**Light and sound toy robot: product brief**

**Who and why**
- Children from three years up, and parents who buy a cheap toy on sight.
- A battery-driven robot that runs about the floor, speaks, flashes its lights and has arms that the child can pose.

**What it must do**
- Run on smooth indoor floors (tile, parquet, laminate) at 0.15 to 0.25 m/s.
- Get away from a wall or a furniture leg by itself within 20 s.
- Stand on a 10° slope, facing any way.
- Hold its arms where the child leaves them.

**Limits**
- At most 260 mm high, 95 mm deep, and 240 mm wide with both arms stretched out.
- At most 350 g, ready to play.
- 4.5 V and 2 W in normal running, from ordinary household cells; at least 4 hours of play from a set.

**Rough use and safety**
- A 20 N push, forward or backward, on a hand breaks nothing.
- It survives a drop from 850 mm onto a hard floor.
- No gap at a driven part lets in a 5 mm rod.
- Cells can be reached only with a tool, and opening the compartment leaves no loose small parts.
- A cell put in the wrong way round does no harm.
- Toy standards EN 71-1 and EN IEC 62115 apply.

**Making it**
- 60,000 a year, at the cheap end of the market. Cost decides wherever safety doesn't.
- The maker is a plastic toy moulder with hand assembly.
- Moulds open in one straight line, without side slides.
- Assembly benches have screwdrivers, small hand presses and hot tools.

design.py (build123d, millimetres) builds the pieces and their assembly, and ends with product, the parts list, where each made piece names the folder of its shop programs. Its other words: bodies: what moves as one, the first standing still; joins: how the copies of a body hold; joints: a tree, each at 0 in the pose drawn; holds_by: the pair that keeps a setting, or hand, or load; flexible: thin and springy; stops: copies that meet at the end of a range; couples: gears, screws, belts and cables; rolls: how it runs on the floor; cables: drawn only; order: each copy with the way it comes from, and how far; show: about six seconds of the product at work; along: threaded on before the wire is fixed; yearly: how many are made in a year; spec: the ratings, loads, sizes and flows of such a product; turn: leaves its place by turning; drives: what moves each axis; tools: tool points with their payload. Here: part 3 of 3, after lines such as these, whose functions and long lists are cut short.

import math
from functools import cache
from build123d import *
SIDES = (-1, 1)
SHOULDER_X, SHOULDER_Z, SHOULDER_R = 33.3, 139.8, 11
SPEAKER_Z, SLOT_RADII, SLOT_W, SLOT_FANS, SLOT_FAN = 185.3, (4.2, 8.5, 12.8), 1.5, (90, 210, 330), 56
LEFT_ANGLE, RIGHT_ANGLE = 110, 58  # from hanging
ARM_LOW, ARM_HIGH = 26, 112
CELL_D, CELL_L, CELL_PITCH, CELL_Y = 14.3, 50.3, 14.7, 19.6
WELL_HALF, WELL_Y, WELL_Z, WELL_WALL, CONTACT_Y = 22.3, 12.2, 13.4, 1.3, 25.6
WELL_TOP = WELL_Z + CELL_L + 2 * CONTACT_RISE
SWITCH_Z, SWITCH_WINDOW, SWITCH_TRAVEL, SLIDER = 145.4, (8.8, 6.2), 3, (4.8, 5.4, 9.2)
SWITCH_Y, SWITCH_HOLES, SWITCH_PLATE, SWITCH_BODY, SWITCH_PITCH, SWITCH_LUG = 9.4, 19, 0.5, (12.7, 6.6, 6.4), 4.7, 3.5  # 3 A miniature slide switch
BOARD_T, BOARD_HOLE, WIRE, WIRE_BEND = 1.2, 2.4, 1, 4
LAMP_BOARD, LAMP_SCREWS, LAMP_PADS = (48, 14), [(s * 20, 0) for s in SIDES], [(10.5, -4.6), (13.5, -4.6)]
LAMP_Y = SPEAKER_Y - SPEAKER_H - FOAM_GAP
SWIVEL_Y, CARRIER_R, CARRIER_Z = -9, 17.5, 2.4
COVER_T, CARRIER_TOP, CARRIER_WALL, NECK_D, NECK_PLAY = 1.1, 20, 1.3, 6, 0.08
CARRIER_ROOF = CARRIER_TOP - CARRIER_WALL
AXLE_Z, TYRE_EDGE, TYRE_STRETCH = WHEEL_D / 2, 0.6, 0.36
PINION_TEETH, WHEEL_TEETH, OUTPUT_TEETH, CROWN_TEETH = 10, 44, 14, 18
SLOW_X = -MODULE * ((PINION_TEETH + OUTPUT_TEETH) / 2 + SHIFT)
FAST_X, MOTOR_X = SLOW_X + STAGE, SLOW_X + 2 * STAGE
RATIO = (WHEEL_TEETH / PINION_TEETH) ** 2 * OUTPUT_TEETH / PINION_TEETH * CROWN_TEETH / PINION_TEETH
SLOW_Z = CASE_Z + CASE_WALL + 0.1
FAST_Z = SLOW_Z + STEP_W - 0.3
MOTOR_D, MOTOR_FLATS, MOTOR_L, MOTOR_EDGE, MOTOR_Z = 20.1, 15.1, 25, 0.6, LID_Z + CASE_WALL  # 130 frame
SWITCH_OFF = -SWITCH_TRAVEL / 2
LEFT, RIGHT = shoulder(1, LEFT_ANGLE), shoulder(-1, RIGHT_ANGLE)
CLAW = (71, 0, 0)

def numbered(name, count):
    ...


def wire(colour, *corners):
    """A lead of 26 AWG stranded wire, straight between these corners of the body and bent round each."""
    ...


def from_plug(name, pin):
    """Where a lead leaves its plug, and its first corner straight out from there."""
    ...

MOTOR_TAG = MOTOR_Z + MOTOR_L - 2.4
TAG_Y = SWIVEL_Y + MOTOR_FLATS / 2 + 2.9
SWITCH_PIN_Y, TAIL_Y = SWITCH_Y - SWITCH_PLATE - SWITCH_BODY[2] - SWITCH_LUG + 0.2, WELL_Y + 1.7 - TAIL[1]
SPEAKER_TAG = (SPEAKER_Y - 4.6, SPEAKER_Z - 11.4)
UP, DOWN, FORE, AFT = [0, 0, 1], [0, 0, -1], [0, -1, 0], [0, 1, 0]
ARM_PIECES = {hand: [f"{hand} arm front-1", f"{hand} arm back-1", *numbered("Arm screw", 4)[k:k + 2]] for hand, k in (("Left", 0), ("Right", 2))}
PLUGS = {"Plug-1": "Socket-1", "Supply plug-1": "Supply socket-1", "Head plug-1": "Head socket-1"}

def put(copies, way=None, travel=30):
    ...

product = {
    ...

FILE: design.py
    "joins": [
        *[[lens, "Front shell-1", "stake"] for lens in ("Visor-1", "Chest lens-1")],
        *[[pin, "Gearbox case-1", "press"] for pin in numbered("Gear pin", 2)],
        *[[hub, "Axle-1", "press"] for hub in ("Crown gear-1", *numbered("Driven wheel", 2))],
        *[[tyre, wheel, "press"] for tyre, wheel in zip(numbered("Tyre", 2), numbered("Driven wheel", 2))],
        ["Pinion-1", "Drive shaft-1", "press"], ["Output gear-1", "Drive shaft-1", "press"], ["Pinion-2", "Motor shaft-1", "press"],
        ["Motor-1", "Gearbox lid-1", "press"], ["Door nut-1", "Back shell-1", "stake"], ["Switch slider-1", "Switch knob-1", "press"], ["Foam pad-1", "Lamp board-1", "glue"],
        *[[socket, "Sound board-1", "solder"] for socket in PLUGS.values()],
        # A plug is held by the friction lock of its socket
        *[[plug, socket, "press"] for plug, socket in PLUGS.items()],
    ],
    "joints": [
        {"name": "drive shaft", "type": "hinge", "on": "body", "moves": "drive shaft", "at": [0, SWIVEL_Y, CARRIER_TOP], "axis": UP},
        # The carrier's neck runs in the gearbox's bush and on the drive shaft; its angle is counted from the shaft
        {"name": "swivel", "type": "hinge", "on": "drive shaft", "moves": "carrier", "at": [0, SWIVEL_Y, CARRIER_ROOF], "axis": UP},
        {"name": "axle", "type": "hinge", "on": "carrier", "moves": "axle", "at": [0, SWIVEL_Y, AXLE_Z], "axis": [1, 0, 0]},
        {"name": "slow gear", "type": "hinge", "on": "body", "moves": "slow gear", "at": [SLOW_X, SWIVEL_Y, SLOW_Z + 3], "axis": UP},
        {"name": "fast gear", "type": "hinge", "on": "body", "moves": "fast gear", "at": [FAST_X, SWIVEL_Y, FAST_Z + 3], "axis": UP},
        {"name": "rotor", "type": "hinge", "on": "body", "moves": "rotor", "at": [MOTOR_X, SWIVEL_Y, MOTOR_Z + MOTOR_L / 2], "axis": UP},
        {"name": "left shoulder", "type": "hinge", "on": "body", "moves": "left arm", "at": [SHOULDER_X, 0, SHOULDER_Z], "axis": FORE,
         "range": [ARM_LOW - LEFT_ANGLE, ARM_HIGH - LEFT_ANGLE], "holds_by": ["Friction ring-1", "Left arm front-1"]},
        {"name": "right shoulder", "type": "hinge", "on": "body", "moves": "right arm", "at": [-SHOULDER_X, 0, SHOULDER_Z], "axis": AFT,
         "range": [ARM_LOW - RIGHT_ANGLE, ARM_HIGH - RIGHT_ANGLE], "holds_by": ["Friction ring-2", "Right arm front-1"]},
        {"name": "switch", "type": "slide", "on": "body", "moves": "slider", "at": [SWITCH_OFF, SWITCH_Y - 1, SWITCH_Z], "axis": [1, 0, 0], "range": [0, SWITCH_TRAVEL],
         "holds_by": ["Switch knob-1", "Switch-1"]},
    ],
    "stops": [
        *[{"joint": f"{hand.lower()} shoulder", "at": end - angle, "between": [f"{hand} arm front-1", "Front shell-1"]}
          for hand, angle in (("Left", LEFT_ANGLE), ("Right", RIGHT_ANGLE)) for end in (ARM_LOW, ARM_HIGH)],
        *[{"joint": "switch", "at": end, "between": ["Switch knob-1", "Switch-1"]} for end in (0, SWITCH_TRAVEL)],
    ],
    # Both wheels are fast on the axle, so their grip holds the carrier's heading (about 15 mN m, against 2 from the pinion on a hard floor).
    # At an obstacle they slip and hold it no more: the pinion swings the carrier until the toy can leave.
    "couples": [
        {"follows": "axle", "drive": "swivel", "ratio": -PINION_TEETH / CROWN_TEETH, "between": ["Crown gear-1", "Pinion-1"]},
        {"follows": "slow gear", "drive": "drive shaft", "ratio": -OUTPUT_TEETH / PINION_TEETH, "between": ["Compound gear-1", "Output gear-1"]},
        {"follows": "fast gear", "drive": "slow gear", "ratio": -WHEEL_TEETH / PINION_TEETH, "between": ["Compound gear-2", "Compound gear-1"]},
        {"follows": "rotor", "drive": "fast gear", "ratio": -WHEEL_TEETH / PINION_TEETH, "between": ["Pinion-2", "Compound gear-2"]},
    ],
    # Through cells, fuses and R12 the motor gives 0.6 mN m at the 0.3 A that F2 holds, and 2.45 at stall; it runs at about 10500 rpm on a hard floor; 0.9 for each mesh.
    "drives": [
        {"joint": "drive shaft", "by": ["Motor-1", "Motor shaft-1"], "rated": 0.012, "peak": 0.048, "speed": round(10500 * 6 / RATIO * CROWN_TEETH / PINION_TEETH)},
    ],
    # The claws are rigid and carry nothing.
    "tools": [{"on": f"{hand} arm front-1", "at": [round(v, 1) for v in (place * Pos(*CLAW)).position], "payload_kg": 0} for hand, place in (("Left", LEFT), ("Right", RIGHT))],
    "rolls": {"along": FORE, "wheels": [["axle", "Tyre-1"], ["axle", "Tyre-2"]], "driven_by": "axle"},
    # One rail: three AA cells in series, 4.5 V, about 0.35 A running and 1.2 A at most. The 3 A slide switch breaks the plus lead to everything, and is the only stop.
    # Supply plug: switch and minus contact; MOSFET Q4 against reversed cells, and resettable fuse F1 against a short.
    # Motor plug: full bridge Q1 of four MOSFETs, which can also reverse the motor, R12, and resettable fuse F2 (holds 0.3 A, trips at 0.6). The motor takes 0.16 A running, 0.27 with slipping wheels and 0.85 stalled.
    # Head plug: pins 1 and 2 carry the speaker's 0.25 A from MOSFET Q3, pulsed by the voice chip; pins 3 and 4 the lamps' 0.03 A from MOSFET Q2, which also flashes chest and belly.
    # The motor's leads have a loop, so that the shells can be parted.
    "cables": [
        wire("red", (-CELL_PITCH, TAIL_Y, WELL_TOP - 0.7), (-CELL_PITCH, 2, WELL_TOP - 1.5), (-24, -7, 100), (-21, -9, 136), (SWITCH_PITCH, -9.5, SWITCH_Z), (SWITCH_PITCH, SWITCH_PIN_Y, SWITCH_Z)),
        wire("red", *from_plug("supply", 1), (-16, -6, 135), (0, -6.5, SWITCH_Z), (0, SWITCH_PIN_Y, SWITCH_Z)),
        wire("black", *from_plug("supply", 2), (-14, -2, 90), (0, 5, 62), (8, 8.6, 36), (CELL_PITCH, TAIL_Y, 22), (CELL_PITCH, TAIL_Y, WELL_Z + 0.4)),
        *[wire(colour, *from_plug("motor", pin), (21 + s, -3, 126), (25 + s, -13, 126), (24 + s, -11, 90), (MOTOR_X + 3.2 * s, 6.5, 80), (MOTOR_X + 3.2 * s, 7, MOTOR_TAG),
               (MOTOR_X + 3.2 * s, TAG_Y, MOTOR_TAG)) for pin, s, colour in ((1, -1, "red"), (2, 1, "blue"))],
        *[wire("yellow", *from_plug("head", pin), (11 + s, 0, 150), (5 + 2 * s, 13, 164), (3 * s, 22, SPEAKER_TAG[1]), (3 * s, *SPEAKER_TAG)) for pin, s in zip((1, 2), SIDES)],
        *[wire(colour, *from_plug("head", pin), (15 + s, 0, 150), (x, 11, SPEAKER_Z + z), (x, LAMP_Y - BOARD_T, SPEAKER_Z + z))
          for pin, s, colour, (x, z) in zip((3, 4), SIDES, ("red", "white"), LAMP_PADS)],
    ],
    "order": [
        {"group": "axle", "steps": [
            put("Axle-1"), put("Crown gear-1", [-1, 0, 0]),
            {"group": "right wheel", "steps": [put("Driven wheel-1"), put("Tyre-1", [1, 0, 0], 10)]}, put("@right wheel", [-1, 0, 0]),
            {"group": "left wheel", "steps": [put("Driven wheel-2"), put("Tyre-2", [-1, 0, 0], 10)]}, put("@left wheel", [1, 0, 0])]},
        {"group": "shaft", "steps": [put("Drive shaft-1"), put("Pinion-1", DOWN, 10)]},
        {"group": "carrier", "steps": [put("Carrier-1"), put("@shaft", DOWN, 40), put("Thrust washer-1", UP, 20)]},
        {"group": "lid", "steps": [put("Gearbox lid-1"), put(["Motor-1", "Motor shaft-1"], UP), put("Pinion-2", DOWN, 15)]},
        # The output gear is pressed flush with the shaft's end while the drum is still open and an anvil backs the shaft
        {"group": "drive", "steps": [
            put("Gearbox case-1"), put(numbered("Gear pin", 2), UP, 20), put("@carrier", DOWN, 25), put("Output gear-1", UP, 20), put("Compound gear-1", UP, 20), put("Compound gear-2", UP, 20),
            put("@lid", UP, 20), put(numbered("Lid screw", 2), UP, 40), put("@axle", DOWN), put("Carrier cover-1", DOWN, 15), put(numbered("Cover screw", 2), DOWN, 15),
            put("Floor plate-1", DOWN, 40), put(numbered("Gearbox screw", 2), UP, 50)]},
        {"group": "switch", "steps": [put(["Switch-1", "Switch knob-1"]), put("Switch slider-1", AFT, 10)]},
        {"group": "board", "steps": [put("Sound board-1"), put(list(PLUGS.values()), FORE, 10)]},
        {"group": "lamps", "steps": [put("Lamp board-1"), put("Foam pad-1", AFT, 10)]},
        *[{"group": f"{hand.lower()} arm", "steps": [put(front), put(back, AFT, 15), put(screws, AFT, 20)]} for hand, (front, back, *screws) in ARM_PIECES.items()],
        {"group": "front", "steps": [
            put("Front shell-1"), put(["Visor-1", "Chest lens-1", "Belly lens-1"], AFT, 50), put(numbered("Lens screw", 4), AFT, 20), put(numbered("Ear lens", 2), AFT, 20),
            put("@drive", AFT, 60), put("@left arm", AFT, 20), put("@right arm", AFT, 20), put(numbered("Friction ring", 2), AFT, 10)]},
        put("Back shell-1"), put("Door nut-1", FORE), put([*numbered("Bridge contact", 2), *numbered("Terminal contact", 2)], AFT, 35),
        put("@switch", FORE), put(numbered("Switch screw", 2), FORE), put("Speaker-1", FORE, 40), put("@lamps", FORE), put("@board", FORE), put(numbered("Board screw", 4), FORE),
        put(list(PLUGS), FORE, 15), put("@front", FORE, 45), put(numbered("Body screw", 10), AFT, 45), put(numbered("Cell", 3), AFT), put("Keeper ring-1", AFT, 15),
        {"put": ["Battery door-1"], "turn": {"at": [0, 34.5, WELL_Z], "axis": [1, 0, 0], "angle": -20}, "from": [0, 0.7, 0.7], "travel": 30},
        put("Door screw-1", AFT, 15),
    ],
    "show": [
        {"move": {"switch": SWITCH_TRAVEL}, "seconds": 0.3},
        {"light": True, "move": {"left shoulder": -70, "right shoulder": 45}, "seconds": 1},
        {"move": {"drive shaft": 900, "swivel": -900}, "seconds": 1.2, "steady": True},
        {"move": {"drive shaft": 1260, "left shoulder": -10, "right shoulder": -28}, "seconds": 2},
        {"move": {"drive shaft": 2160, "swivel": -1800, "left shoulder": 0, "right shoulder": 0}, "seconds": 1.2, "steady": True},
    ],
    "spec": {"size": [None, None, 230], "grams": 300, "volts": 4.5, "watts": 2},
}
